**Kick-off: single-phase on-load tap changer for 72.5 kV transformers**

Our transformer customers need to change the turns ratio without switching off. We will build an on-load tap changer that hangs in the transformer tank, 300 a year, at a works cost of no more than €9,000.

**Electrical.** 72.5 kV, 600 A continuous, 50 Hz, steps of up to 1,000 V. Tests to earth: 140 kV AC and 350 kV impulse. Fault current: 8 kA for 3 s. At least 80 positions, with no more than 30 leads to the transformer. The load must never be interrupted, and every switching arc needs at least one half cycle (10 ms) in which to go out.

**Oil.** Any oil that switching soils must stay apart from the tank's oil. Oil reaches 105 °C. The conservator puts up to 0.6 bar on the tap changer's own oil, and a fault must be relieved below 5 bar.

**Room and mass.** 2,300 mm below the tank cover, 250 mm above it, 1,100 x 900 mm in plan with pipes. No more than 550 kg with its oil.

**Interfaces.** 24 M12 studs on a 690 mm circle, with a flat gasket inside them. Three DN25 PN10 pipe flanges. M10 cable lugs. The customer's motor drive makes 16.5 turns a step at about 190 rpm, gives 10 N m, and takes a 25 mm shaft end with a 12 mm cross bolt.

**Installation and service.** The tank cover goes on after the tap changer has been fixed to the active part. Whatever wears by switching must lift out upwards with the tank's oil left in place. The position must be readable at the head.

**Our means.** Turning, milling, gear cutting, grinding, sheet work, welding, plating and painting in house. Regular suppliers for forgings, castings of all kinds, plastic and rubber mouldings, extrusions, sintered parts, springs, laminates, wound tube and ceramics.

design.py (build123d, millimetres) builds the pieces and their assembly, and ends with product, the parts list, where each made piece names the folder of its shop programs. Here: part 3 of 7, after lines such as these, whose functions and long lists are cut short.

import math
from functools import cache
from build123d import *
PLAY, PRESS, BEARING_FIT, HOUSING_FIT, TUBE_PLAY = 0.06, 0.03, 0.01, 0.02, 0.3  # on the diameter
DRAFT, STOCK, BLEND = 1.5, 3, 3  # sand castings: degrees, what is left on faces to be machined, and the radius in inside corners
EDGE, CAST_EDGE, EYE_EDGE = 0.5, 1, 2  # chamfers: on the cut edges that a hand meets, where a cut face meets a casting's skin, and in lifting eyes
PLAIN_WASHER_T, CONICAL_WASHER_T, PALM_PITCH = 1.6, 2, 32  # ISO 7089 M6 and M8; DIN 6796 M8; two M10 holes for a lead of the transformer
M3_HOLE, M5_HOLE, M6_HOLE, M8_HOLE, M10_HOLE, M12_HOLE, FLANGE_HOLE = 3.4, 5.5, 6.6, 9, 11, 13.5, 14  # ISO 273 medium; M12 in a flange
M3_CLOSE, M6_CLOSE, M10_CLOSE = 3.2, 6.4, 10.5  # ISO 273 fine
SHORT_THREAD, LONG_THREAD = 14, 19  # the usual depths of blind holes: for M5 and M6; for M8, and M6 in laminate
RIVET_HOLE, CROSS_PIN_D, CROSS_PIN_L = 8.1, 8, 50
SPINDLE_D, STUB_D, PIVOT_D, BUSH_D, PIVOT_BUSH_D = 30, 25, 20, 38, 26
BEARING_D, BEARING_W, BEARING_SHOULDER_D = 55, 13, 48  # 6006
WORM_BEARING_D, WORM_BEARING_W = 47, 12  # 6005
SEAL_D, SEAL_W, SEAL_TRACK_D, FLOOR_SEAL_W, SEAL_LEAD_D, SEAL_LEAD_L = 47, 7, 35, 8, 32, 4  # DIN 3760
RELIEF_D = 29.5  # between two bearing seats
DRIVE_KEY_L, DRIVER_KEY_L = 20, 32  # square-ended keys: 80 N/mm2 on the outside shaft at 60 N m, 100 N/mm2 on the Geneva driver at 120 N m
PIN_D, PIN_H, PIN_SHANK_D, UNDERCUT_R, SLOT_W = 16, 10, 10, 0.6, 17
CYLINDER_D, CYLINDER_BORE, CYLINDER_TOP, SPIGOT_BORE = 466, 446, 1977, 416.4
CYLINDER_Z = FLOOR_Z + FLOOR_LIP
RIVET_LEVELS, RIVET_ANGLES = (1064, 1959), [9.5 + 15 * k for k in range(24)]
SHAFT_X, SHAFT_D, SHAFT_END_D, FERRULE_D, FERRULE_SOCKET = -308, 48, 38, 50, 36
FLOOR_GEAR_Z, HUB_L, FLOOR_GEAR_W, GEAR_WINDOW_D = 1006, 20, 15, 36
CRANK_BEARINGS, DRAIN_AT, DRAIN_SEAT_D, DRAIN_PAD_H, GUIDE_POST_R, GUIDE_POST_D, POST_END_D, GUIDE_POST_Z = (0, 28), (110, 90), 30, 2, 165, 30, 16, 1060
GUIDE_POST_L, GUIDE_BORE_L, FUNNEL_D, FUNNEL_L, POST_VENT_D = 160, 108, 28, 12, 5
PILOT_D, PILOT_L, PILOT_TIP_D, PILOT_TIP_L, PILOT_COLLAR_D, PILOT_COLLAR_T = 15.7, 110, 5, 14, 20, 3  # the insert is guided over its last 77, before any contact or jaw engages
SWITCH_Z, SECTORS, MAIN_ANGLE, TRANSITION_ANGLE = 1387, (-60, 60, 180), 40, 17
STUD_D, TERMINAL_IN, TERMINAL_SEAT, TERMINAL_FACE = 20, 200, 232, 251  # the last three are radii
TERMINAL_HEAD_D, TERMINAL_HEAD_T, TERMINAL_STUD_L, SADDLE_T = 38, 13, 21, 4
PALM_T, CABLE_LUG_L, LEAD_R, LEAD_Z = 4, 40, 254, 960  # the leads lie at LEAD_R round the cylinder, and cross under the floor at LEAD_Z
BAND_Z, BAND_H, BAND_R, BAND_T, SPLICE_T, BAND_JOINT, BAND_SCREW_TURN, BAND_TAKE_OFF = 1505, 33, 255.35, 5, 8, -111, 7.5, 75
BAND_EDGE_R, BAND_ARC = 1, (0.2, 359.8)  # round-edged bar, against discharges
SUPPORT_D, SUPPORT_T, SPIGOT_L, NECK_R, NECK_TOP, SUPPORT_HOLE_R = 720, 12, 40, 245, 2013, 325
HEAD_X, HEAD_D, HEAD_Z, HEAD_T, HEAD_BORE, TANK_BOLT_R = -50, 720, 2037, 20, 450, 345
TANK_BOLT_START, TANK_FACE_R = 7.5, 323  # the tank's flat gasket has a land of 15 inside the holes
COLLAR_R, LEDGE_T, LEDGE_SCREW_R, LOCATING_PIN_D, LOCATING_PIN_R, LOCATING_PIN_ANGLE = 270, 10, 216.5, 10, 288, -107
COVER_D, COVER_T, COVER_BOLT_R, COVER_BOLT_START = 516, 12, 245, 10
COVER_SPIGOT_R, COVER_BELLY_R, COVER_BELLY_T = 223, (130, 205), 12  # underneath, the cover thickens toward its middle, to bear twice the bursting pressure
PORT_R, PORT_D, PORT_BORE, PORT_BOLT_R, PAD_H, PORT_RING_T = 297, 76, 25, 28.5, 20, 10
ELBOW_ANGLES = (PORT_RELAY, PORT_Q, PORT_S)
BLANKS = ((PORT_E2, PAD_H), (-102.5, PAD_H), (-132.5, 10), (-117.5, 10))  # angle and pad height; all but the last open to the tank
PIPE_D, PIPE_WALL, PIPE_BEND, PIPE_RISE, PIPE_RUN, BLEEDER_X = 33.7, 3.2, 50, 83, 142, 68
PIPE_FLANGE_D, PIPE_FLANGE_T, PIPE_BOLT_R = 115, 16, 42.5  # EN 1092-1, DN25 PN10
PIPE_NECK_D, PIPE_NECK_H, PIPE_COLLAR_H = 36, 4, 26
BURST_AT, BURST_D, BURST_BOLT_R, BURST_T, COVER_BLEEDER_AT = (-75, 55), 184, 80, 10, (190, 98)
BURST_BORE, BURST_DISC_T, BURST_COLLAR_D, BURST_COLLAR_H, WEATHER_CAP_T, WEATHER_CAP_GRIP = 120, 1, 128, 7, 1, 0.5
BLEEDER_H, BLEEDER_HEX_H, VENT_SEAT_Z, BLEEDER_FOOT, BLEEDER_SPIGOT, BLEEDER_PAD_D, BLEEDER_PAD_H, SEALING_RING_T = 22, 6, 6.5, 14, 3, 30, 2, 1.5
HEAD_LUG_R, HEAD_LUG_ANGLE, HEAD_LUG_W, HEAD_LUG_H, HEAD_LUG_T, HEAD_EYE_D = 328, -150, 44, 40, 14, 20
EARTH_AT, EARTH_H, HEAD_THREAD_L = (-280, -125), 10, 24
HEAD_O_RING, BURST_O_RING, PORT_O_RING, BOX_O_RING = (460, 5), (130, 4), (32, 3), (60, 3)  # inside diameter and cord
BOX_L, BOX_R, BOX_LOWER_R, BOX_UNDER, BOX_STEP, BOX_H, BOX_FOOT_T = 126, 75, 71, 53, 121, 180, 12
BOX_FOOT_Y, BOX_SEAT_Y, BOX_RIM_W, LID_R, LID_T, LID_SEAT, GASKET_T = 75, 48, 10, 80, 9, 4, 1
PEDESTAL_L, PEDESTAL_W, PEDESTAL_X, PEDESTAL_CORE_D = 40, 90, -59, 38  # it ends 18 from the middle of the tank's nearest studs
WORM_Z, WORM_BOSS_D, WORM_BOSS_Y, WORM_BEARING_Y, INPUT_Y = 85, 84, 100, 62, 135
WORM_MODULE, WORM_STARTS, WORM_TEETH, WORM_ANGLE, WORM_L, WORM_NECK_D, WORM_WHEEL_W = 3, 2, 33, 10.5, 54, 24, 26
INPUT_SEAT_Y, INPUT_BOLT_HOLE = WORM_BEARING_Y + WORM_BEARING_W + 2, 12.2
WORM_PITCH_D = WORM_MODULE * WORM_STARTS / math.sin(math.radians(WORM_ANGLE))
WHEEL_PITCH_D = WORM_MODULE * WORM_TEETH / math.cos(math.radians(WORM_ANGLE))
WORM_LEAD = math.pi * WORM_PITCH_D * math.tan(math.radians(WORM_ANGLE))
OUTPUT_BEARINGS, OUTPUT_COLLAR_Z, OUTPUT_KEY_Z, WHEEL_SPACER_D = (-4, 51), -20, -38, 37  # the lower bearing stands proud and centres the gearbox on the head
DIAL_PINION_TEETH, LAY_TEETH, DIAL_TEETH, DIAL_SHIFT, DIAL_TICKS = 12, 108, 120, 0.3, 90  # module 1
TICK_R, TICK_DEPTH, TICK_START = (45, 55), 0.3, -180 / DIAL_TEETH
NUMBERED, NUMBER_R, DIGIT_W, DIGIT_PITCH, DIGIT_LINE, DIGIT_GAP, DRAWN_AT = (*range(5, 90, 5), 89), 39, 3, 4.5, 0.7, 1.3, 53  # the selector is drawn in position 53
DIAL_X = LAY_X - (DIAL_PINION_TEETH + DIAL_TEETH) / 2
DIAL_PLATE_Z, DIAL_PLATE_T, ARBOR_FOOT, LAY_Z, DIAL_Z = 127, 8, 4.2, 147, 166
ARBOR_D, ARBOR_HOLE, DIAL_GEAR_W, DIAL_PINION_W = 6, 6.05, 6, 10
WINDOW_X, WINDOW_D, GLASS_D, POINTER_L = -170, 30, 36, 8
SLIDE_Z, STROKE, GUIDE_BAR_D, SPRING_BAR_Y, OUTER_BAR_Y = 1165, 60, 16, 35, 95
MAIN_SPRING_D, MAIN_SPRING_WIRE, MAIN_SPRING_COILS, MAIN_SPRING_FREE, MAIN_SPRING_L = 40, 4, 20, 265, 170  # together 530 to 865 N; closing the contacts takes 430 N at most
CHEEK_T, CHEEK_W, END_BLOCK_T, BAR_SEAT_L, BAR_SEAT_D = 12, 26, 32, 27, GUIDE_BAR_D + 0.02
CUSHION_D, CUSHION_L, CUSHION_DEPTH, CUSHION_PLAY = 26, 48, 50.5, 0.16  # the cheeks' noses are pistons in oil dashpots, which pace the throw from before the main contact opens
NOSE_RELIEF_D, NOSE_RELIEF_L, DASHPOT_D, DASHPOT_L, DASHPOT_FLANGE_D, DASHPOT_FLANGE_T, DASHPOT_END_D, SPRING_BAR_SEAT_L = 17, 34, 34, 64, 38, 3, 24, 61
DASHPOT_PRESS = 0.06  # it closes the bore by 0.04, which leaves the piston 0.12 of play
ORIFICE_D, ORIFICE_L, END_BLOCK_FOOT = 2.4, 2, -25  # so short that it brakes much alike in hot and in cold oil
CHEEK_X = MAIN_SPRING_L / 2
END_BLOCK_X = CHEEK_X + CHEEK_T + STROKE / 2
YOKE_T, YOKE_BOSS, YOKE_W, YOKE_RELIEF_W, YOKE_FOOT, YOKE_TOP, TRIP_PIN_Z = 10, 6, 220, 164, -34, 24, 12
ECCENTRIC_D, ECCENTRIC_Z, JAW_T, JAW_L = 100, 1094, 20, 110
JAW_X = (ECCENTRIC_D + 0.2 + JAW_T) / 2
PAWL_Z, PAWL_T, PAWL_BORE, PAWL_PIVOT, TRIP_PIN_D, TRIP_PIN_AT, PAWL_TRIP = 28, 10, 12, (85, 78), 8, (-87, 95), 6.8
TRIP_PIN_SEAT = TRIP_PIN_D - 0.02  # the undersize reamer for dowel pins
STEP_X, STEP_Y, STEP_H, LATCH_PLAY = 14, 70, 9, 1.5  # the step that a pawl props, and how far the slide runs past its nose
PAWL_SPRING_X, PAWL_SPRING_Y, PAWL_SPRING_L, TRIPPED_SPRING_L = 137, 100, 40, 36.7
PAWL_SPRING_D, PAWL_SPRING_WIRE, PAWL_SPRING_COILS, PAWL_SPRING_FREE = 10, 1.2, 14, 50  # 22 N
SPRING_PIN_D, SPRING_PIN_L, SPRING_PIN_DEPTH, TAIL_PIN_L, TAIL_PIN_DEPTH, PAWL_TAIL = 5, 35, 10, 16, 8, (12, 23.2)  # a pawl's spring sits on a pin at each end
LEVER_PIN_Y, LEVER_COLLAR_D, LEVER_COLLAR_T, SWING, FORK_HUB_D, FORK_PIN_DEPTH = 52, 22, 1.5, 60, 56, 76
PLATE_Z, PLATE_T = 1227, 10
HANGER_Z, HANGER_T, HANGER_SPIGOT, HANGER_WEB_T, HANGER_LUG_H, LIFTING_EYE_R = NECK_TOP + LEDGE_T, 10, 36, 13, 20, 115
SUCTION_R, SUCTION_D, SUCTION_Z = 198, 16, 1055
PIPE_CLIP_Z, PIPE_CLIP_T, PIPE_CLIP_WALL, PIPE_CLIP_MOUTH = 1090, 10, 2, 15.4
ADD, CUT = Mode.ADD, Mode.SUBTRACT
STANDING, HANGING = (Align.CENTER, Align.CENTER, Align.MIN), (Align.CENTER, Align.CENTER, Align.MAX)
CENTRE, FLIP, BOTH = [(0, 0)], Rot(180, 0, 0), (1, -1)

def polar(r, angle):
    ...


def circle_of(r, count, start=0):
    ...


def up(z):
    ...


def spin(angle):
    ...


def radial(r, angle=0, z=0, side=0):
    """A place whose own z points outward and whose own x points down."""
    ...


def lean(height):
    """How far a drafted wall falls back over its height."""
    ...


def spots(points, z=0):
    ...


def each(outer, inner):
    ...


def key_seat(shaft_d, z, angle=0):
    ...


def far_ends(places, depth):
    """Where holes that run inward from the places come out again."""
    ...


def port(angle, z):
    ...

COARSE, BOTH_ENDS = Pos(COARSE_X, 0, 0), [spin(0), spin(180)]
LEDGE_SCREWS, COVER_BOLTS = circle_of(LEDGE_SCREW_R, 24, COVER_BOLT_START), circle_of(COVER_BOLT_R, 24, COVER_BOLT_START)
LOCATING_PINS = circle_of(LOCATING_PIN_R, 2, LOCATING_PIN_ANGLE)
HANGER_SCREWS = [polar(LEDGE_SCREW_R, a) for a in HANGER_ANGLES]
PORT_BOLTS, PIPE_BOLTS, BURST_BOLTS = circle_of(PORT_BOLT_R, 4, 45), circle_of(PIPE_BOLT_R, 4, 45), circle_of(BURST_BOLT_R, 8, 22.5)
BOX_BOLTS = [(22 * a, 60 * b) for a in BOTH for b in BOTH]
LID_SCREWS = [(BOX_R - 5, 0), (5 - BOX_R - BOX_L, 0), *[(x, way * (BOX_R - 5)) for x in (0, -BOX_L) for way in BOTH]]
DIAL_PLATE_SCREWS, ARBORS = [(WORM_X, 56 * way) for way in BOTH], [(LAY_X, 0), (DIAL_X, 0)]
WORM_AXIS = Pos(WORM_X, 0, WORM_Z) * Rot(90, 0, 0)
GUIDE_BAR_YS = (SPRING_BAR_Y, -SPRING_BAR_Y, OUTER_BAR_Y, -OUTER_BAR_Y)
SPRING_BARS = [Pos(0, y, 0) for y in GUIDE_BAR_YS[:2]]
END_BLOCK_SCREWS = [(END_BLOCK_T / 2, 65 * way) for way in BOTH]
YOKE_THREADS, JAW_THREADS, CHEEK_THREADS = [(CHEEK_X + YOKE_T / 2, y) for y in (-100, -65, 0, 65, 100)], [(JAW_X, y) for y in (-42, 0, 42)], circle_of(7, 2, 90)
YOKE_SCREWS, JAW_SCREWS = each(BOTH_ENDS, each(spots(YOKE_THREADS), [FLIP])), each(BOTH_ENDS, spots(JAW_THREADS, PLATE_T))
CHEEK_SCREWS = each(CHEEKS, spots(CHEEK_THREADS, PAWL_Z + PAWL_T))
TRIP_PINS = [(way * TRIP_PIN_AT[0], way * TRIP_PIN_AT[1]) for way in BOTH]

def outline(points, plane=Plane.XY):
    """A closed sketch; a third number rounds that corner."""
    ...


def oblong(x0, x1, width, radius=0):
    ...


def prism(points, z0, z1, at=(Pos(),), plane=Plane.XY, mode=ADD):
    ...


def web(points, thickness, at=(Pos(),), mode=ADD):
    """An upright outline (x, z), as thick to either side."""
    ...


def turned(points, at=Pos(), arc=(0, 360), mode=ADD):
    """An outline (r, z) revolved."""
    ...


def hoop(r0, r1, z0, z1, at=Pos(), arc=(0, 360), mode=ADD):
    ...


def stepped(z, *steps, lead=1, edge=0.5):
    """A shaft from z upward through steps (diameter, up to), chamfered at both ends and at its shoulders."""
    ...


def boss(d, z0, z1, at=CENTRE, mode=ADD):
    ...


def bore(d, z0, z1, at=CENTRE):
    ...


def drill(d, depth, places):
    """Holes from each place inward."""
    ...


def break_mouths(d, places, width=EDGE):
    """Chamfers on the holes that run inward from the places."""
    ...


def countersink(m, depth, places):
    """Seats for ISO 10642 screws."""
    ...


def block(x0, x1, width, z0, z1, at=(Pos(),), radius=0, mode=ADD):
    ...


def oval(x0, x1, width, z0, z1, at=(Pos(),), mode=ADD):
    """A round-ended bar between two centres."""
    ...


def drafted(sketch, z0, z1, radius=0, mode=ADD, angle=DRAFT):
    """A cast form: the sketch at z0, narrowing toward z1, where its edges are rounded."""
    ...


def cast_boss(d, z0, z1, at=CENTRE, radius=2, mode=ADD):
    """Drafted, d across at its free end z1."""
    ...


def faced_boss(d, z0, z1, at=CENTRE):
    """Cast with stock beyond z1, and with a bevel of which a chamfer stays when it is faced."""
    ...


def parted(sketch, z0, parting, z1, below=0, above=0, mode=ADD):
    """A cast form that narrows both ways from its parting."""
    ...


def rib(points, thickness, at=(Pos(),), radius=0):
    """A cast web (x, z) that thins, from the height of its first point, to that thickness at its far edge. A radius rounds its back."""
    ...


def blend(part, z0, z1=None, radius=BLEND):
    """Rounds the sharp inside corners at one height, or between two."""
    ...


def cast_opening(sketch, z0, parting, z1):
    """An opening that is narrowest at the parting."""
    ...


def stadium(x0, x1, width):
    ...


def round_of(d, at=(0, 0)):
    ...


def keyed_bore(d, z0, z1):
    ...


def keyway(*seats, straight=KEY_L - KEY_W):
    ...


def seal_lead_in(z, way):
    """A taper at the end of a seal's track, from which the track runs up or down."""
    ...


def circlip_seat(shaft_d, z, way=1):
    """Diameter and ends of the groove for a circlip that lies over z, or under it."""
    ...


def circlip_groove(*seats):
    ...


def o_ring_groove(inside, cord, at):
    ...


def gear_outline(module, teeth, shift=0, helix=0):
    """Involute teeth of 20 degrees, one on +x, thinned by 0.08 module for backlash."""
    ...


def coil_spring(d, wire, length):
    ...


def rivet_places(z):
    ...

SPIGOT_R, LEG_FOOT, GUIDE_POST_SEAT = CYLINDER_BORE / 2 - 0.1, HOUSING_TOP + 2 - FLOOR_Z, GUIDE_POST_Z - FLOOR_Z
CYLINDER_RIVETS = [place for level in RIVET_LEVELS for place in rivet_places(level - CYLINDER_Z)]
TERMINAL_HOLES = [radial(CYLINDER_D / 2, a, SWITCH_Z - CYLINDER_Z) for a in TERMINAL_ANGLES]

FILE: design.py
TERMINAL_SEATS = ((TERMINAL_HEAD_D + 1, CYLINDER_D / 2 - TERMINAL_SEAT), (27, CYLINDER_D / 2 - TERMINAL_SEAT + 2))  # spot face, and the O-ring's seat under it


@cache
def make_oil_cylinder():
    with BuildPart() as cylinder:
        hoop(CYLINDER_BORE / 2, CYLINDER_D / 2, 0, CYLINDER_TOP - CYLINDER_Z)
        drill(RIVET_HOLE, 12, CYLINDER_RIVETS)
        drill(STUD_D + 0.2, 12, TERMINAL_HOLES)
        for seat in TERMINAL_SEATS:
            drill(*seat, TERMINAL_HOLES)
    return cylinder.part


NECK_H, SUPPORT_HOLES = NECK_TOP - CYLINDER_TOP, [polar(SUPPORT_HOLE_R, 30 * k) for k in range(-5, 6)]
SUPPORT_OPENINGS = ((FLANGE_HOLE, spots(SUPPORT_HOLES, SUPPORT_T)), (FERRULE_D + 6, [Pos(SHAFT_X, 0, SUPPORT_T)]))
SUPPORT_SPIGOT_CUT = [(SPIGOT_R, 0), (NECK_R, 0), (NECK_R, -SPIGOT_L - 1), (SPIGOT_R - 2, -SPIGOT_L - 1), (SPIGOT_R, 4 - SPIGOT_L)]


@cache
def support_flange_casting():
    inner, outer, rim, top = SPIGOT_BORE / 2 - STOCK, SPIGOT_R + STOCK, SUPPORT_D / 2, NECK_H + STOCK
    with BuildPart() as casting:
        turned([(inner - 1.2, SUPPORT_T / 2), (inner, -SPIGOT_L, 2), (outer, -SPIGOT_L, 2), (outer + 1, -STOCK, 3), (NECK_R - 9, -STOCK), (NECK_R - 4, 0), (rim - 0.2, 0, 3),
                (rim, SUPPORT_T / 2), (rim - 0.2, SUPPORT_T, 3), (NECK_R + 1, SUPPORT_T, 5), (NECK_R, top, 2), (inner, top, 2)])
    return casting.part


@cache
def make_support_flange():
    with BuildPart() as flange:
        add(support_flange_casting())
        turned(SUPPORT_SPIGOT_CUT, mode=CUT)
        bore(SUPPORT_D, NECK_H, NECK_H + STOCK)
        bore(SPIGOT_BORE, -SPIGOT_L, NECK_H)
        for d, places in SUPPORT_OPENINGS:
            drill(d, SUPPORT_T, places)
            break_mouths(d, places + far_ends(places, SUPPORT_T))
        bore(LOCATING_PIN_D, 0, SUPPORT_T, LOCATING_PINS)
        bore(8, NECK_H - LONG_THREAD, NECK_H, LEDGE_SCREWS)
        o_ring_groove(*HEAD_O_RING, up(NECK_H))
        drill(RIVET_HOLE, 27, rivet_places(RIVET_LEVELS[1] - CYLINDER_TOP))
    return flange.part


@cache
def make_wall_terminal():
    nose, face = TERMINAL_IN - TERMINAL_SEAT, TERMINAL_FACE - TERMINAL_SEAT
    with BuildPart() as terminal:  # M20 through the wall, with a contact face for the insert at its end; stud M10 for the lugs
        turned([(0, nose), (7, nose), (STUD_D / 2, nose + 2), (STUD_D / 2, 0), (TERMINAL_HEAD_D / 2, 0), (TERMINAL_HEAD_D / 2, TERMINAL_HEAD_T, 6), (0, TERMINAL_HEAD_T)])
        stepped(2, (24, face), (10, face + TERMINAL_STUD_L))
        block(16, TERMINAL_HEAD_D, 30, 4, face, BOTH_ENDS, mode=CUT)  # spanner flats
    return terminal.part


@cache
def make_saddle_washer():
    with BuildPart() as washer:  # gives the terminal's nut a flat seat on the curved wall
        cast_boss(36, 0, SADDLE_T + 1, radius=0)
        with Locations(radial(0, 0, SADDLE_T - CYLINDER_BORE / 2)):
            Cylinder(CYLINDER_BORE / 2, 40, mode=Mode.INTERSECT)
        cast_boss(STUD_D + 0.5, SADDLE_T + 1, 0, radius=0, mode=CUT)
    return washer.part


BAND_HOLES = [(M6_HOLE, way * BAND_SCREW_TURN % 360) for way in BOTH]
BAND_HOLES += [(M10_HOLE, BAND_TAKE_OFF - BAND_JOINT + way * math.degrees(PALM_PITCH / 2 / BAND_R)) for way in BOTH]  # for the output lead


@cache
def make_output_band():
    with BuildPart() as band:
        turned([(r, z, BAND_EDGE_R) for r, z in ((BAND_R, 0), (BAND_R + BAND_T, 0), (BAND_R + BAND_T, BAND_H), (BAND_R, BAND_H))], arc=BAND_ARC)
        for d, angle in BAND_HOLES:
            drill(d, 7, [radial(BAND_R + BAND_T, angle, BAND_H / 2)])
    return band.part


@cache
def make_band_splice():
    with BuildPart() as splice:
        hoop(BAND_R - SPLICE_T, BAND_R, 0, BAND_H, arc=(-11, 11))
        drill(6, SPLICE_T + 2, [radial(BAND_R, way * BAND_SCREW_TURN, BAND_H / 2) for way in BOTH])
    return splice.part


@cache
def make_band_strap():
    with BuildPart() as strap:  # brazed to the band on the bench; its forked end drops over the terminal's stud
        prism([(14, -13, 5), (14, 13, 5), (SWITCH_Z - BAND_Z - BAND_H, 13), (SWITCH_Z - BAND_Z - BAND_H, -13)], 0, PALM_T)
        oval(0, 20, M10_HOLE, 0, PALM_T, mode=CUT)
    return strap.part


POST_VENT = radial(GUIDE_POST_D / 2, 0, GUIDE_POST_L - GUIDE_BORE_L + POST_VENT_D / 2 + 1)


@cache
def make_guide_post():
    top = GUIDE_POST_L
    with BuildPart() as post:  # its funnel takes a pilot pin, and centres the insert over the eccentric
        stepped(-20, (POST_END_D + PRESS, 0), (GUIDE_POST_D, top), lead=0.5)
        turned([(0, top), (FUNNEL_D / 2, top), (POST_END_D / 2, top - FUNNEL_L), (POST_END_D / 2, top - GUIDE_BORE_L), (0, top - GUIDE_BORE_L)], mode=CUT)
        drill(POST_VENT_D, GUIDE_POST_D / 2, [POST_VENT])
    return post.part


@cache
def make_pilot_pin():
    with BuildPart() as pin:  # hangs from the accumulator plate
        stepped(-PILOT_L, (PILOT_D, -PILOT_COLLAR_T), (PILOT_COLLAR_D, 0), (POST_END_D + PRESS, PLATE_T - 0.5), lead=0.5)
        turned([(PILOT_TIP_D / 2, -PILOT_L), (PILOT_D / 2, -PILOT_L), (PILOT_D / 2, PILOT_TIP_L - PILOT_L)], mode=CUT)
    return pin.part


@cache
def make_suction_pipe():
    with BuildPart() as pipe:
        hoop(SUCTION_D / 2 - 2, SUCTION_D / 2, 0, HEAD_Z - 10 - SUCTION_Z)
    return pipe.part


@cache
def make_pipe_clip():
    """Bonded to the cylinder's wall; the suction pipe's foot snaps into it."""
    with BuildSketch() as plan:
        with Locations((CYLINDER_BORE / 2 - SUCTION_R, 0)):
            Rectangle(14, 44)
            Rectangle(40, 12)
        Circle(SUCTION_D / 2 + PIPE_CLIP_WALL)
        fillet(plan.vertices().filter_by(lambda corner: abs(abs(corner.Y) - 6) < 0.01), 3.5)
        with Locations((-SUCTION_R, 0)):
            Circle(CYLINDER_BORE / 2 - 0.05, mode=Mode.INTERSECT)
        Circle(SUCTION_D / 2 + 0.05, mode=CUT)
        add(outline([(0, PIPE_CLIP_MOUTH / 2), (-4, PIPE_CLIP_MOUTH / 2), (-12, 11), (-12, -11), (-4, -PIPE_CLIP_MOUTH / 2), (0, -PIPE_CLIP_MOUTH / 2)]), mode=CUT)
    with BuildPart() as clip:
        extrude(plan.sketch, PIPE_CLIP_T)
    return clip.part


@cache
def make_suction_head():
    wall = HEAD_BORE / 2 - SUCTION_R
    with BuildPart() as head:  # plugs into the passage from port S
        web([(-12, -24), (9.7, -24), (9.7, -13), (wall - 0.5, -13), (wall - 0.5, 13), (-12, 13)], 26)
        fillet(head.edges().filter_by(Axis.X).filter_by(lambda edge: abs(edge.center().Z + 13) > 1), 4)
        with Locations(radial(0)):
            Cylinder(10 + PRESS / 2, wall + 14, align=STANDING)
        bore(SUCTION_D + 0.1, -24, -10)
        bore(SUCTION_D - 4, -10, 0)
        drill(14, wall + 21, [radial(wall + 14)])
    return head.part


# ======== Head


PORT_PADS = [*[(a, PAD_H) for a in ELBOW_ANGLES], *BLANKS]
PORT_MOUTHS = [port(angle, HEAD_T + height) for angle, height in PORT_PADS]
PORT_FACINGS = 4 * [PORT_D + 14] + 3 * [PORT_D + 1]
INWARD_PORTS = [*ELBOW_ANGLES, BLANKS[-1][0]]
HEAD_UNDER, HEAD_LEDGE, PORT_FLOOR = NECK_TOP - HEAD_Z, HANGER_Z - HEAD_Z, -12
TANK_BOLTS = each([Pos(HEAD_X, 0, 0)], spots(circle_of(TANK_BOLT_R, 24, TANK_BOLT_START), HEAD_T))
HEAD_LUGS = each([Pos(HEAD_X, 0, HEAD_T) * spin(HEAD_LUG_ANGLE)], each(BOTH_ENDS, [Pos(HEAD_LUG_R, 0)]))  # for the crane
HEAD_EYE_L = HEAD_LUG_T + 2
HEAD_EYES = each(HEAD_LUGS, [radial(HEAD_EYE_L / 2, 90, HEAD_LUG_H - HEAD_LUG_W / 2)])
TANK_PORTS = [port(angle, 0) * FLIP for angle, _ in BLANKS[:-1]]  # their mouths underneath
TANK_FACE_CUT = [(TANK_FACE_R, 0), (HEAD_D / 2 - CAST_EDGE, 0), (HEAD_D / 2 + CAST_EDGE, 2 * CAST_EDGE), (HEAD_D / 2 + CAST_EDGE, -2 * STOCK), (TANK_FACE_R, -2 * STOCK)]
OUTPUT_SEAL_Z, BOX_REGISTER_Z = 5, HEAD_T + OUTPUT_BEARINGS[0] - 0.3
SHAFT_PASSAGE = ((FERRULE_D + 6, HEAD_UNDER, 1), (SEAL_TRACK_D + 4, 1, OUTPUT_SEAL_Z), (SEAL_D, OUTPUT_SEAL_Z, BOX_REGISTER_Z), (BEARING_D + PLAY, BOX_REGISTER_Z, HEAD_T))  # seats for the gearbox's seal and bearing


def pad_row(pads):
    with BuildSketch() as row:  # neighbouring port pads are cast as one
        with Locations(*spots([polar(PORT_R, angle) for angle, _ in pads])):
            Circle(PORT_D / 2 + 6)
        offset(amount=-6)
    return row.sketch


@cache
def head_form():
    with BuildSketch() as collar:  # with a lobe round the outside shaft, and one under each port that leads inward
        Circle(COLLAR_R)
        add(outline([(-235, 130), (SHAFT_X - 70, 0, 48), (-235, -130)]))
        with Locations(*each([Pos(SHAFT_X, 0)], spots(BOX_BOLTS))):  # the gearbox's threads end blind in these
            Circle(16)
        with Locations(*spots([polar(PORT_R, a) for a in INWARD_PORTS])):
            Circle(30)
        offset(amount=16)
        offset(amount=-16)
    with BuildPart() as form:
        parted(round_of(HEAD_D, (HEAD_X, 0)), 0, 1, HEAD_T, 0, 3)
        drafted(collar.sketch, 0, HEAD_UNDER, 4)
        blend(form, 0)
        turned([(TANK_FACE_R + 0.5, 0), (TANK_FACE_R + 5, -STOCK), (HEAD_D / 2 - 2, -STOCK), (HEAD_D / 2 - 1, 0)], Pos(HEAD_X, 0, 0))
        cast_boss(2 * NECK_R + 6, HEAD_UNDER, HEAD_UNDER - STOCK)
        drafted(pad_row(PORT_PADS[:4]), HEAD_T, HEAD_T + PAD_H + STOCK, 2)
        drafted(pad_row(BLANKS[1:]), HEAD_T, HEAD_T + 9)
        faced_boss(30, HEAD_T, HEAD_T + EARTH_H, [EARTH_AT])
        half, foot = HEAD_LUG_W / 2, HEAD_LUG_W / 2 + lean(HEAD_LUG_H)
        rib([(-foot, 0), (foot, 0), (half, HEAD_LUG_H, half - 1), (-half, HEAD_LUG_H, half - 1)], HEAD_LUG_T, HEAD_LUGS)
        blend(form, HEAD_T, radius=4)
        for angle, height in BLANKS[1:]:
            drafted(round_of(PORT_D - 2 * lean(9), polar(PORT_R, angle)), HEAD_T + 9, HEAD_T + height + STOCK)
        drafted(oblong(SHAFT_X - 39, SHAFT_X + 39, 152, 14), HEAD_T, HEAD_T + STOCK)
        blend(form, HEAD_T, radius=2.5)
        cast_boss(COVER_D - 4, HEAD_T, HEAD_T + STOCK)
    return form.part


@cache
def make_head_flange():
    with BuildPart() as head:
        add(head_form())
        # machined faces: to the tank, to the support flange, for cover, gearbox and earth bolt
        turned(TANK_FACE_CUT, Pos(HEAD_X, 0, 0), mode=CUT)
        bore(2 * COLLAR_R, HEAD_UNDER - STOCK, HEAD_UNDER)
        bore(COVER_D, HEAD_T, HEAD_T + STOCK)
        block(SHAFT_X - 42, SHAFT_X + 42, 158, HEAD_T, HEAD_T + STOCK, mode=CUT)
        bore(34, HEAD_T + EARTH_H, HEAD_T + EARTH_H + STOCK, [EARTH_AT])
        bore(HEAD_BORE, HEAD_LEDGE, HEAD_T)
        bore(SPIGOT_BORE, HEAD_UNDER, HEAD_LEDGE)
        o_ring_groove(*HEAD_O_RING, up(HEAD_T))
        # the tank's 24 M12 studs, 24 M10 for the cover, 24 M8 to the support flange, 4 M8 for the insert
        drill(FLANGE_HOLE, HEAD_T, TANK_BOLTS)
        drill(10, HEAD_THREAD_L, spots(COVER_BOLTS, HEAD_T))
        bore(M8_HOLE, HEAD_UNDER, HEAD_LEDGE, LEDGE_SCREWS)
        bore(8, HEAD_UNDER, HEAD_LEDGE, HANGER_SCREWS)
        bore(LOCATING_PIN_D + 0.2, 0, 12, LOCATING_PINS)
        bore(12, 6, HEAD_T + EARTH_H, [EARTH_AT])
        drill(HEAD_EYE_D, HEAD_EYE_L, HEAD_EYES)
        for mouth, facing in zip(PORT_MOUTHS, PORT_FACINGS):
            drill(facing, STOCK, [mouth * up(STOCK)])
            drill(PORT_BORE, mouth.position.Z - PORT_FLOOR, [mouth])
            drill(10, HEAD_THREAD_L, each([mouth], spots(PORT_BOLTS)))
            o_ring_groove(*PORT_O_RING, mouth)
        drill(20, PORT_R - HEAD_BORE / 2 + 2, [radial(PORT_R, a) for a in INWARD_PORTS])
        for d, z0, z1 in SHAFT_PASSAGE:
            bore(d, z0, z1, [(SHAFT_X, 0)])
        drill(10, HEAD_THREAD_L, each([Pos(SHAFT_X, 0, 0)], spots(BOX_BOLTS, HEAD_T)))
        o_ring_groove(*BOX_O_RING, Pos(SHAFT_X, 0, HEAD_T))
        break_mouths(FLANGE_HOLE, TANK_BOLTS + far_ends(TANK_BOLTS, HEAD_T))
        break_mouths(PORT_BORE, TANK_PORTS)
        break_mouths(HEAD_EYE_D, HEAD_EYES + far_ends(HEAD_EYES, HEAD_EYE_L), EYE_EDGE)
    return head.part


@cache
def cover_casting():
    flat, slope = COVER_BELLY_R
    with BuildPart() as casting:
        cast_boss(COVER_D - 0.6, -STOCK, COVER_T)
        turned([(0, -STOCK), (slope, -STOCK), (flat, -COVER_BELLY_T), (0, -COVER_BELLY_T)])
        cast_boss(BURST_D, COVER_T, COVER_T + BURST_T + STOCK, [BURST_AT])
        cast_boss(BLEEDER_PAD_D, COVER_T, COVER_T + BLEEDER_PAD_H + STOCK, [COVER_BLEEDER_AT], 0)
        blend(casting, COVER_T)
        cast_opening(round_of(BURST_BORE, BURST_AT), -COVER_BELLY_T, -STOCK, COVER_T + BURST_T + STOCK)
    return casting.part

@cache
def make_head_cover():
    seat = Pos(*BURST_AT, COVER_T + BURST_T)
    with BuildPart() as cover:
        add(cover_casting())
        hoop(COVER_SPIGOT_R, COVER_D, -STOCK, 0, mode=CUT)
        drill(BURST_D + 4, STOCK, [seat * up(STOCK)])
        drill(10, 18, each([seat], spots(BURST_BOLTS)))
        o_ring_groove(*BURST_O_RING, seat)
        bore(M10_HOLE, 0, COVER_T, COVER_BOLTS)
        bore(BLEEDER_PAD_D + 4, COVER_T + BLEEDER_PAD_H, COVER_T + BURST_T, [COVER_BLEEDER_AT])
        bore(12, -COVER_BELLY_T, COVER_T + BLEEDER_PAD_H, [COVER_BLEEDER_AT])
    return cover.part


@cache
def make_burst_cap():
    with BuildPart() as cap:  # clamps a rupture disc of 4 bar; the weather cap on its collar blows off
        stepped(0, (BURST_D, BURST_T - BURST_DISC_T), (BURST_COLLAR_D, BURST_T - BURST_DISC_T + BURST_COLLAR_H), edge=1)
        bore(BURST_BORE, 0, BURST_T + BURST_COLLAR_H)
        bore(M10_HOLE, 0, BURST_T, BURST_BOLTS)
    return cap.part


def elbow():
    with BuildLine(Plane.XZ) as path:
        FilletPolyline((0, PIPE_COLLAR_H), (0, PIPE_RISE), (PIPE_RUN + PIPE_FLANGE_T - 4, PIPE_RISE), radius=PIPE_BEND)
    with BuildSketch(Plane.XY.offset(PIPE_COLLAR_H)) as section:
        Circle(PIPE_D / 2)
        Circle(PIPE_D / 2 - PIPE_WALL, mode=CUT)
    sweep(section.sketch, path.line)


@cache
def make_pipe_elbow():
    with BuildPart() as pipe:
        elbow()
    return pipe.part


@cache
def make_suction_elbow():
    with BuildPart() as pipe:
        elbow()
        bore(12.2, PIPE_RISE, PIPE_RISE + PIPE_D, [(BLEEDER_X, 0)])
    return pipe.part


@cache
def make_pipe_flange():
    with BuildPart() as flange:  # slip-on flange, mates with EN 1092-1 DN25 PN10
        stepped(0, (PIPE_FLANGE_D, PIPE_FLANGE_T))
        boss(PIPE_NECK_D, -PIPE_NECK_H, 0)
        blend(flange, 0)
        bore(PIPE_D + 0.3, -PIPE_NECK_H, PIPE_FLANGE_T)
        bore(FLANGE_HOLE, 0, PIPE_FLANGE_T, PIPE_BOLTS)
    return flange.part


@cache
def make_pipe_collar():
    with BuildPart() as collar:  # butt-welded to the elbow; its lap lets the elbow swivel under the pressure ring
        stepped(0, (42, 5), (PIPE_D, PIPE_COLLAR_H), lead=0.5, edge=0)
        bore(PIPE_D - 2 * PIPE_WALL, 0, PIPE_COLLAR_H)
    return collar.part


def port_disc():
    turned([(0, 0), (PORT_D / 2, 0), (PORT_D / 2, PORT_RING_T, 1), (0, PORT_RING_T)])
    bore(M10_HOLE, 0, PORT_RING_T, PORT_BOLTS)


@cache
def make_pressure_ring():
    with BuildPart() as ring:
        port_disc()
        bore(PIPE_D + 0.8, 0, PORT_RING_T)
        bore(42.5, 0, 5)
    return ring.part


@cache
def make_port_blank():
    with BuildPart() as blank:
        port_disc()
    return blank.part


def bleeder_body(foot):
    """The point of an M6 vent screw shuts its bore, under an M16 cap."""
    stepped(-foot, (12, 0), (16, BLEEDER_H))
    hexagon(24, 0, BLEEDER_HEX_H)
    bore(3, -foot, BLEEDER_H)
    bore(6, VENT_SEAT_Z, BLEEDER_H)


@cache
def make_bleeder():
    with BuildPart() as body:  # screwed into the cover on a sealing ring, M12
        bleeder_body(BLEEDER_FOOT)
    return body.part


@cache
def make_pipe_bleeder():
    with BuildPart() as body:  # welded to the suction elbow; its spigot ends at the pipe's crown, where the air gathers
        bleeder_body(BLEEDER_SPIGOT)
    return body.part


# ======== Upper gearbox


def side_drafted(points):
    """An outline (x, z) that narrows to both sides of the gearbox's parting, y = 0."""
    with BuildPart() as form:
        for way in BOTH:
            with BuildPart() as half:
                extrude(outline(points, Plane.XZ), BOX_R + 1, dir=(0, way, 0))
                draft([f for f in half.faces() if abs(f.normal_at().Y) < 0.5], Plane((0, 0, 0), z_dir=(0, way, 0)), 1)
    return form.part


def box_belly(inset):
    """The gearbox's lower half, which slopes up at its far end."""
    under, top = BOX_UNDER + inset, BOX_STEP + 12
    with BuildPart() as belly:
        oval(-BOX_L, 0, 2 * (BOX_LOWER_R - inset), under, top)
        add(side_drafted([(-220, 101 + inset), (-128, under), (BOX_R, under), (BOX_R, top), (-220, top)]), mode=Mode.INTERSECT)
    return belly.part


WORM_ENDS = (WORM_AXIS, WORM_AXIS * FLIP)
WORM_CLIP_GROOVE = [(r, WORM_BEARING_Y + WORM_BEARING_W + y) for r, y in ((20, 0), (24.75, 0), (24.75, 1.85), (20, 1.85))]  # DIN 472


@cache
def gearbox_form():
    r, end_y, top = WORM_BOSS_D / 2, WORM_BOSS_Y + STOCK, BOX_H + STOCK
    with BuildPart() as foot:
        block(-38, 38, 2 * BOX_FOOT_Y, -2 * STOCK, BOX_UNDER, radius=14)
        add(side_drafted([(-38, -20), (38, -20), (38, BOX_FOOT_T + STOCK), (-38, BOX_FOOT_T + STOCK)]), mode=Mode.INTERSECT)
    with BuildPart() as form:
        add(box_belly(0))
        add(foot.part)
        oval(-BOX_L, 0, 2 * BOX_R, BOX_STEP, top + STOCK)
        blend(form, BOX_STEP)
        oval(-PEDESTAL_L, 0, PEDESTAL_W, -2 * STOCK, BOX_UNDER + 4)
        blend(form, BOX_UNDER, BOX_UNDER + 2, 5)
        add(side_drafted([(-220, -STOCK), (100, -STOCK), (100, top), (-220, top)]), mode=Mode.INTERSECT)
        for end in WORM_ENDS:
            turned([(0, 0), (r + lean(end_y), 0), (r, end_y, 7), (0, end_y)], end)
    return form.part


@cache
def gearbox_room():
    """All that the core leaves hollow."""
    with BuildPart() as room:
        add(box_belly(8))
        oval(-BOX_L, 0, 2 * (BOX_R - BOX_RIM_W), BOX_STEP + 6, BOX_H + STOCK)
        for end in WORM_ENDS:
            hoop(0, 32, WORM_BEARING_Y - 4, WORM_BOSS_Y, end, mode=CUT)
        for x, y in DIAL_PLATE_SCREWS:
            block(x - 10, x + 10, 20, WORM_Z + 26, DIAL_PLATE_Z + 2, [Pos(0, y + math.copysign(3, y), 0)], radius=3, mode=CUT)
        bore(70, BOX_UNDER, OUTPUT_BEARINGS[1] + BEARING_W)
        boss(BEARING_SHOULDER_D - 2 * STOCK, -STOCK, BOX_STEP)
        with Locations(WORM_AXIS):
            Cylinder(WORM_BEARING_D / 2 - STOCK, 2 * (WORM_BOSS_Y + STOCK))
        boss(PEDESTAL_CORE_D, -STOCK, WORM_Z - WORM_BOSS_D / 2 + 8, [(PEDESTAL_X, 0)])
    return room.part


@cache
def make_gearbox_case():
    with BuildPart() as case:
        add(gearbox_form())
        add(gearbox_room(), mode=CUT)
        block(-220, 100, 2 * WORM_BOSS_Y, 0, BOX_H, mode=Mode.INTERSECT)
        block(BOX_SEAT_Y, BOX_FOOT_Y, 80, BOX_FOOT_T, BOX_FOOT_T + STOCK, [spin(90), spin(-90)], mode=CUT)
        bore(M10_HOLE, 0, BOX_FOOT_T, BOX_BOLTS)
        # the inside
        bore(BEARING_SHOULDER_D, 0, BOX_STEP)
        for z in OUTPUT_BEARINGS:
            bore(BEARING_D - HOUSING_FIT, z, z + BEARING_W)
        drill(WORM_BEARING_D - HOUSING_FIT, 2 * WORM_BOSS_Y, [WORM_AXIS * up(WORM_BOSS_Y)])
        for end in WORM_ENDS:
            turned(WORM_CLIP_GROOVE, end, mode=CUT)
        oval(-12, 12, 16, DIAL_PLATE_Z, DIAL_PLATE_Z + 2, spots(DIAL_PLATE_SCREWS), CUT)
        bore(5, BOX_H - SHORT_THREAD, BOX_H, LID_SCREWS)
        bore(5, DIAL_PLATE_Z - 12, DIAL_PLATE_Z, DIAL_PLATE_SCREWS)
    return case.part


@cache
def lid_casting():
    with BuildPart() as casting:
        drafted(stadium(-BOX_L, 0, 2 * LID_R), -STOCK, LID_T, 3)
    return casting.part


@cache
def make_gearbox_lid():
    with BuildSketch() as window:  # with a pointer over the position disc's ticks
        Circle(WINDOW_D / 2)
        add(outline([(POINTER_L - WINDOW_D / 2, 0), (-WINDOW_D / 2, POINTER_L / 3), (-WINDOW_D / 2, -POINTER_L / 3)]), mode=CUT)
        fillet(window.vertices().group_by(Axis.X)[0], 3.5)
    with BuildPart() as lid:
        add(lid_casting())
        split(bisect_by=Plane.XY)
        bore(M5_HOLE, 0, LID_T, LID_SCREWS)
        bore(10, LID_SEAT, LID_T, LID_SCREWS)
        bore(ARBOR_HOLE, 0, 5.5, ARBORS)
        extrude(Pos(WINDOW_X, 0) * window.sketch, LID_T, mode=CUT)
        bore(GLASS_D + 0.3, LID_SEAT, LID_T, [(WINDOW_X, 0)])
    return lid.part


@cache
def make_lid_gasket():
    with BuildPart() as gasket:
        oval(-BOX_L, 0, 2 * BOX_R, 0, GASKET_T)
        oval(-BOX_L, 0, 2 * (BOX_R - BOX_RIM_W), 0, GASKET_T, mode=CUT)
        bore(M5_HOLE, 0, GASKET_T, LID_SCREWS)
    return gasket.part


INPUT_BOLT = radial(STUB_D / 2, 90, INPUT_Y - 16)


@cache
def worm_blank():
    seat = STUB_D + BEARING_FIT
    with BuildPart() as blank:
        stepped(-WORM_BEARING_Y - WORM_BEARING_W, (seat, -WORM_BEARING_Y), (31, -WORM_L), (WORM_NECK_D, -WORM_L / 2), (WORM_PITCH_D + 2 * WORM_MODULE, WORM_L / 2), (WORM_NECK_D, WORM_L), (31, WORM_BEARING_Y), (seat, INPUT_SEAT_Y), (STUB_D - PLAY, INPUT_Y), edge=0)
    return blank.part


@cache
def make_worm_shaft():
    """Two starts, right-handed; the input end takes a 25 mm tube coupling with a 12 mm bolt."""
    r = WORM_PITCH_D / 2
    pitch, slope = WORM_LEAD / WORM_STARTS, math.tan(math.radians(20)) / math.cos(math.radians(WORM_ANGLE))
    gap = [(r + depth, way * (pitch / 4 + 0.1 + depth * slope)) for way, depth in ((1, -1.25 * WORM_MODULE), (1, WORM_MODULE + 0.5), (-1, WORM_MODULE + 0.5), (-1, -1.25 * WORM_MODULE))]
    with BuildPart() as groove:
        with BuildLine() as path:
            Helix(WORM_LEAD, WORM_LEAD, r)
        sweep(outline(gap, Plane.XZ), path.line, is_frenet=True)
    with BuildPart() as shaft:
        add(worm_blank())
        for k in range(-5, 3):
            add(spin(45) * up((k + 0.5) * pitch + WORM_LEAD / 8) * groove.part, mode=CUT)
        drill(INPUT_BOLT_HOLE, STUB_D + 1, [INPUT_BOLT * up(0.5)])
    return shaft.part


@cache
def make_worm_wheel():
    twist = math.degrees(2 * WORM_WHEEL_W * math.tan(math.radians(WORM_ANGLE)) / WHEEL_PITCH_D)
    with BuildPart() as wheel:  # a worm wheel's teeth are throated, the hobber cuts plain helical ones
        add(Solid.extrude_linear_with_rotation(spin(-twist / 2) * gear_outline(WORM_MODULE, WORM_TEETH, helix=WORM_ANGLE), (0, 0, 0), (0, 0, WORM_WHEEL_W), twist))
        keyed_bore(SPINDLE_D, 0, WORM_WHEEL_W)
        turned([(0, 0), (16, 0), (0, 16)], mode=CUT)  # lead-in
    return wheel.part


OUTPUT_KEYS, WHEEL_SEAT_TOP = [key_seat(STUB_D, OUTPUT_KEY_Z), key_seat(SPINDLE_D, WORM_Z - 2)], WORM_Z + WORM_WHEEL_W / 2 + 6
OUTPUT_CLIP, OUTPUT_SEATS = circlip_seat(SPINDLE_D, WORM_Z + WORM_WHEEL_W / 2), [(SPINDLE_D + BEARING_FIT, z, z + BEARING_W) for z in OUTPUT_BEARINGS]


@cache
def make_output_shaft():
    (seat, shoulder, lower_top), (_, upper_foot, upper_top) = OUTPUT_SEATS
    end = WHEEL_SEAT_TOP
    with BuildPart() as shaft:  # the seal runs on a collar so wide that the key below passes clear of its lip
        stepped(-55, (STUB_D - PLAY, OUTPUT_COLLAR_Z), (SEAL_TRACK_D, shoulder), (seat, lower_top), (RELIEF_D, upper_foot), (seat, upper_top), (SPINDLE_D - PLAY, end), (12, LAY_Z - 2), (ARBOR_D, LAY_Z - 2 + DIAL_PINION_W), lead=0.5)
        seal_lead_in(OUTPUT_COLLAR_Z, 1)
        turned([(13.5, end), (15, end - 2), (15, end)], mode=CUT)  # lead-in for the bearings and the worm wheel
        keyway(*OUTPUT_KEYS, straight=DRIVE_KEY_L)
        circlip_groove(OUTPUT_CLIP)
    return shaft.part


@cache
def make_wheel_spacer():
    with BuildPart() as spacer:  # between the upper bearing and the worm wheel
        hoop(SPINDLE_D / 2 + 0.1, WHEEL_SPACER_D / 2, 0, WORM_Z - WORM_WHEEL_W / 2 - OUTPUT_BEARINGS[1] - BEARING_W)
    return spacer.part


@cache
def make_indicator_plate():
    with BuildPart() as plate:
        prism([(-48, -63, 6), (-48, 63, 6), (-82, 63, 6), (DIAL_X - 12, 12, 6), (DIAL_X - 12, -12, 6), (-82, -63, 6)], 0, DIAL_PLATE_T)
        bore(M5_HOLE, 0, DIAL_PLATE_T, DIAL_PLATE_SCREWS)
        bore(ARBOR_HOLE, ARBOR_FOOT, DIAL_PLATE_T, ARBORS)
    return plate.part


def dial_gear(teeth, shift, width):
    extrude(gear_outline(1, teeth, shift), width, dir=(0, 0, 1))
    bore(ARBOR_D - PRESS, 0, width)


@cache
def make_indicator_pinion():
    with BuildPart() as pinion:
        dial_gear(DIAL_PINION_TEETH, DIAL_SHIFT, DIAL_PINION_W)
    return pinion.part


@cache
def make_indicator_gear():
    with BuildPart() as wheel:
        dial_gear(LAY_TEETH, -DIAL_SHIFT, DIAL_GEAR_W)
    return wheel.part


# a digit's strokes: across its top, middle and foot, then upper left, upper right, lower left and lower right
DIGIT_STROKES = [Pos(0, y * DIGIT_W) for y in (1, 0, -1)] + [Pos(x * DIGIT_W / 2, y * DIGIT_W / 2) * spin(90) for y in BOTH for x in (-1, 1)]
DIGITS = ("023456", "46", "01245", "01246", "1346", "01236", "012356", "046", "0123456", "012346")


def number_strokes(n):
    """The places of the strokes of a position's number, whose foot is toward its tick."""
    middle = spin(TICK_START + 180 + (DRAWN_AT - n) * 360 / DIAL_TICKS) * Pos(NUMBER_R, 0) * spin(90)
    start = (1 - len(str(n))) * DIGIT_PITCH / 2
    return [middle * Pos(start + k * DIGIT_PITCH, 0) * DIGIT_STROKES[int(stroke)] for k, digit in enumerate(str(n)) for stroke in DIGITS[int(digit)]]


@cache
def make_position_disc():
    with BuildPart() as disc:  # one tick a position; every fifth, and the last, has its number
        dial_gear(DIAL_TEETH, -DIAL_SHIFT, DIAL_GEAR_W)
        with BuildSketch(Plane.XY.offset(DIAL_GEAR_W)):
            with PolarLocations(sum(TICK_R) / 2, DIAL_TICKS, TICK_START):
                SlotCenterToCenter(TICK_R[1] - TICK_R[0], 1)
            with Locations(*[place for n in NUMBERED for place in number_strokes(n)]):
                SlotCenterToCenter(DIGIT_W - DIGIT_GAP, DIGIT_LINE)
        extrude(amount=-TICK_DEPTH, mode=CUT)
    return disc.part


# ======== Spring accumulator


def bar_holes(d, ys, x, depth):
    drill(d, depth, [radial(x, 0, 0, y) for y in ys])


@cache
def make_eccentric():
    with BuildPart() as eccentric:
        boss(ECCENTRIC_D, 0, HUB_L, [(STROKE / 2, 0)])
        chamfer(eccentric.edges().group_by(Axis.Z)[-1], 2)
        keyed_bore(STUB_D, 0, HUB_L)
    return eccentric.part


@cache
def make_winding_slide():
    with BuildPart() as slide:
        block(-CHEEK_X - YOKE_T, CHEEK_X + YOKE_T, YOKE_W, 0, PLATE_T, radius=3)
        bore(70, 0, PLATE_T)
        bore(36, 0, PLATE_T, [(x, y) for x in (-48, 0, 48) for y in (-80, 80)])
        drill(M6_CLOSE, PLATE_T, YOKE_SCREWS)
        countersink(8, PLATE_T, JAW_SCREWS)
    return slide.part


@cache
def make_winding_yoke():
    """Runs on the outer bars and pushes both springs; the release slide's cheeks pass through its slots."""
    end, half = CHEEK_X + YOKE_T, CHEEK_W / 2 + 1
    with BuildPart() as yoke:
        block(CHEEK_X - YOKE_BOSS, end, YOKE_W, YOKE_FOOT, YOKE_TOP)
        block(0, CHEEK_X, YOKE_RELIEF_W, YOKE_FOOT, YOKE_TOP, mode=CUT)
        prism([(-half, YOKE_TOP), (-half, -YOKE_TOP, 6.5), (half, -YOKE_TOP, 6.5), (half, YOKE_TOP)], 0, end, SPRING_BARS, Plane.YZ, CUT)
        bar_holes(GUIDE_BAR_D + PLAY, GUIDE_BAR_YS[2:], end, end)
        bore(TRIP_PIN_SEAT, TRIP_PIN_Z, YOKE_TOP, TRIP_PINS[1:])
        bore(6, YOKE_FOOT, YOKE_FOOT + SHORT_THREAD, YOKE_THREADS)
    return yoke.part


@cache
def make_eccentric_jaw():
    with BuildPart() as jaw:  # the eccentric runs between two of these
        block(JAW_X - JAW_T / 2, JAW_X + JAW_T / 2, JAW_L, -JAW_T, 0)
        bore(8, -JAW_T, 0, JAW_THREADS)
    return jaw.part


@cache
def make_release_slide():
    end = CHEEK_X + CHEEK_T
    edge = [(end, STEP_Y - STEP_H, 3), (STEP_X, STEP_Y - STEP_H), (STEP_X, STEP_Y), (-end, STEP_Y, 3)]
    with BuildPart() as slide:  # each edge has a step for a pawl's nose
        prism([*edge, *[(-x, -y, *radius) for x, y, *radius in edge]], PAWL_Z, PAWL_Z + PAWL_T)
        bore(PIN_D, PAWL_Z, PAWL_Z + PAWL_T, [(0, LEVER_PIN_Y)])
        drill(M6_CLOSE, PAWL_T, CHEEK_SCREWS)
    return slide.part


LEVER_UNDERCUTS = ((PIN_D + PRESS, -UNDERCUT_R), (PIN_D, LEVER_COLLAR_T + UNDERCUT_R))


@cache
def make_lever_pin():
    with BuildPart() as pin:  # swings the switch fork, under which its collar is captive
        stepped(0.5 - PAWL_T, (PIN_D + PRESS, 0), (LEVER_COLLAR_D, LEVER_COLLAR_T), (PIN_D, HUB_L + 1), lead=0.5, edge=0)
        for d, z in LEVER_UNDERCUTS:
            with Locations(up(z)):
                Torus(d / 2, UNDERCUT_R, mode=CUT)
    return pin.part


@cache
def make_slide_cheek():
    half = CHEEK_W / 2
    with BuildPart() as cheek:
        prism([(-half, PAWL_Z), (-half, -22, 6), (half, -22, 6), (half, PAWL_Z)], -CHEEK_T / 2, CHEEK_T / 2, plane=Plane.YZ)
        hoop(0, (CUSHION_D - CUSHION_PLAY) / 2, 0, CUSHION_L, radial(CHEEK_T / 2))
        chamfer(cheek.edges().group_by(Axis.X)[-1], 0.5)
        bar_holes(GUIDE_BAR_D + PLAY, [0], CHEEK_T / 2 + CUSHION_L, CHEEK_T + CUSHION_L)
        bar_holes(NOSE_RELIEF_D, [0], CHEEK_T / 2 + CUSHION_L, NOSE_RELIEF_L)
        bore(6, PAWL_Z - SHORT_THREAD, PAWL_Z, CHEEK_THREADS)
    return cheek.part


@cache
def make_spring_guide():
    with BuildPart() as guide:
        stepped(-50, (MAIN_SPRING_D - 2 * MAIN_SPRING_WIRE - 2, 50), lead=3)
        bore(GUIDE_BAR_D + 0.1, -50, 50)
    return guide.part


@cache
def make_main_spring():
    return coil_spring(MAIN_SPRING_D, MAIN_SPRING_WIRE, MAIN_SPRING_L)


def seated_bar(seat_l):
    with BuildPart() as bar:
        stepped(-END_BLOCK_X - seat_l, (GUIDE_BAR_D, END_BLOCK_X + seat_l))
    return bar.part


@cache
def make_guide_bar():
    return seated_bar(BAR_SEAT_L)


@cache
def make_spring_bar():
    return seated_bar(SPRING_BAR_SEAT_L)


DASHPOT_WALL = (DASHPOT_D - 1 - CUSHION_D) / 2
ORIFICE, ORIFICE_MOUTH_D = radial(CUSHION_D / 2 + DASHPOT_WALL, 180, CUSHION_DEPTH - ORIFICE_D / 2 - 0.1), ORIFICE_D + 2 * (DASHPOT_WALL - ORIFICE_L)
PAWL_SPRING_SEAT, TAIL_PIN_SEAT = radial(PAWL_SPRING_X - END_BLOCK_X, 0, PAWL_Z + PAWL_T / 2, PAWL_SPRING_Y), radial(PAWL_TAIL[0], 0, PAWL_T / 2, PAWL_TAIL[1])


@cache
def make_end_block():
    top = PLATE_Z - SLIDE_Z
    with BuildPart() as end:
        block(0, END_BLOCK_T, 224, END_BLOCK_FOOT, top)
        bar_holes(BAR_SEAT_D, GUIDE_BAR_YS[2:], BAR_SEAT_L + 0.1, END_BLOCK_T)
        bar_holes(DASHPOT_D, GUIDE_BAR_YS[:2], END_BLOCK_T, END_BLOCK_T)
        bar_holes(DASHPOT_FLANGE_D + 1, GUIDE_BAR_YS[:2], DASHPOT_FLANGE_T, END_BLOCK_T)
        drill(12, PAWL_SPRING_X - END_BLOCK_X, [PAWL_SPRING_SEAT])
        drill(SPRING_PIN_D, SPRING_PIN_DEPTH, [PAWL_SPRING_SEAT * FLIP])
        bore(8, top - 16, top, END_BLOCK_SCREWS)
    return end.part


@cache
def make_dashpot():
    """Holds a spring bar's end. A cheek's nose drives its oil out through the orifice on top."""
    with BuildPart() as pot:
        stepped(0.2, (DASHPOT_FLANGE_D, DASHPOT_FLANGE_T), (DASHPOT_D + DASHPOT_PRESS, END_BLOCK_T), (DASHPOT_D - 1, CUSHION_DEPTH + 4), (DASHPOT_END_D, DASHPOT_L), lead=0.5)
        bore(CUSHION_D, 0, CUSHION_DEPTH)
        bore(BAR_SEAT_D, 0, SPRING_BAR_SEAT_L + 0.1)
        with Locations(ORIFICE):
            CounterSinkHole(ORIFICE_D / 2, ORIFICE_MOUTH_D / 2, DASHPOT_WALL + 1, 90)
    return pot.part


@cache
def make_pawl():
    """Its nose props the release slide; the trip pin lifts it by the ramp beyond; the spring pushes on the tail."""
    nose, edge = STEP_X - STROKE / 2 + LATCH_PLAY - PAWL_PIVOT[0], STEP_Y - PAWL_PIVOT[1]
    tooth = [(nose, 0, 3), (nose, edge), (nose + 0.6, edge - STEP_H), (nose + 6.5, edge - STEP_H)]  # its face leans so little that the load draws it in
    with BuildPart() as pawl:
        prism([(-161, 24), (-137, 0), *tooth, (-55, -10), (-14, -10), (-8, -12), (12, -12, 8), (12, 32, 2), (-2, 32, 2), (-10, 12, 5), (-115, 16), (-145, 30), (-161, 30, 2)], 0, PAWL_T)
        bore(PAWL_BORE, 0, PAWL_T)
        drill(SPRING_PIN_D, TAIL_PIN_DEPTH, [TAIL_PIN_SEAT])
    return pawl.part


PAWL_CLIP = circlip_seat(PAWL_BORE, 0, -1)


@cache
def make_pawl_post():
    top = PLATE_Z - SLIDE_Z - PAWL_Z
    with BuildPart() as post:
        stepped(-4, (PAWL_BORE - PLAY, PAWL_T + 0.2), (24, top), (POST_END_D + PRESS, top + PLATE_T - 0.5), lead=0.5)
        circlip_groove(PAWL_CLIP)
    return post.part


@cache
def make_pawl_spring():
    return coil_spring(PAWL_SPRING_D, PAWL_SPRING_WIRE, PAWL_SPRING_L)


@cache
def make_tripped_pawl_spring():
    return coil_spring(PAWL_SPRING_D, PAWL_SPRING_WIRE, TRIPPED_SPRING_L)
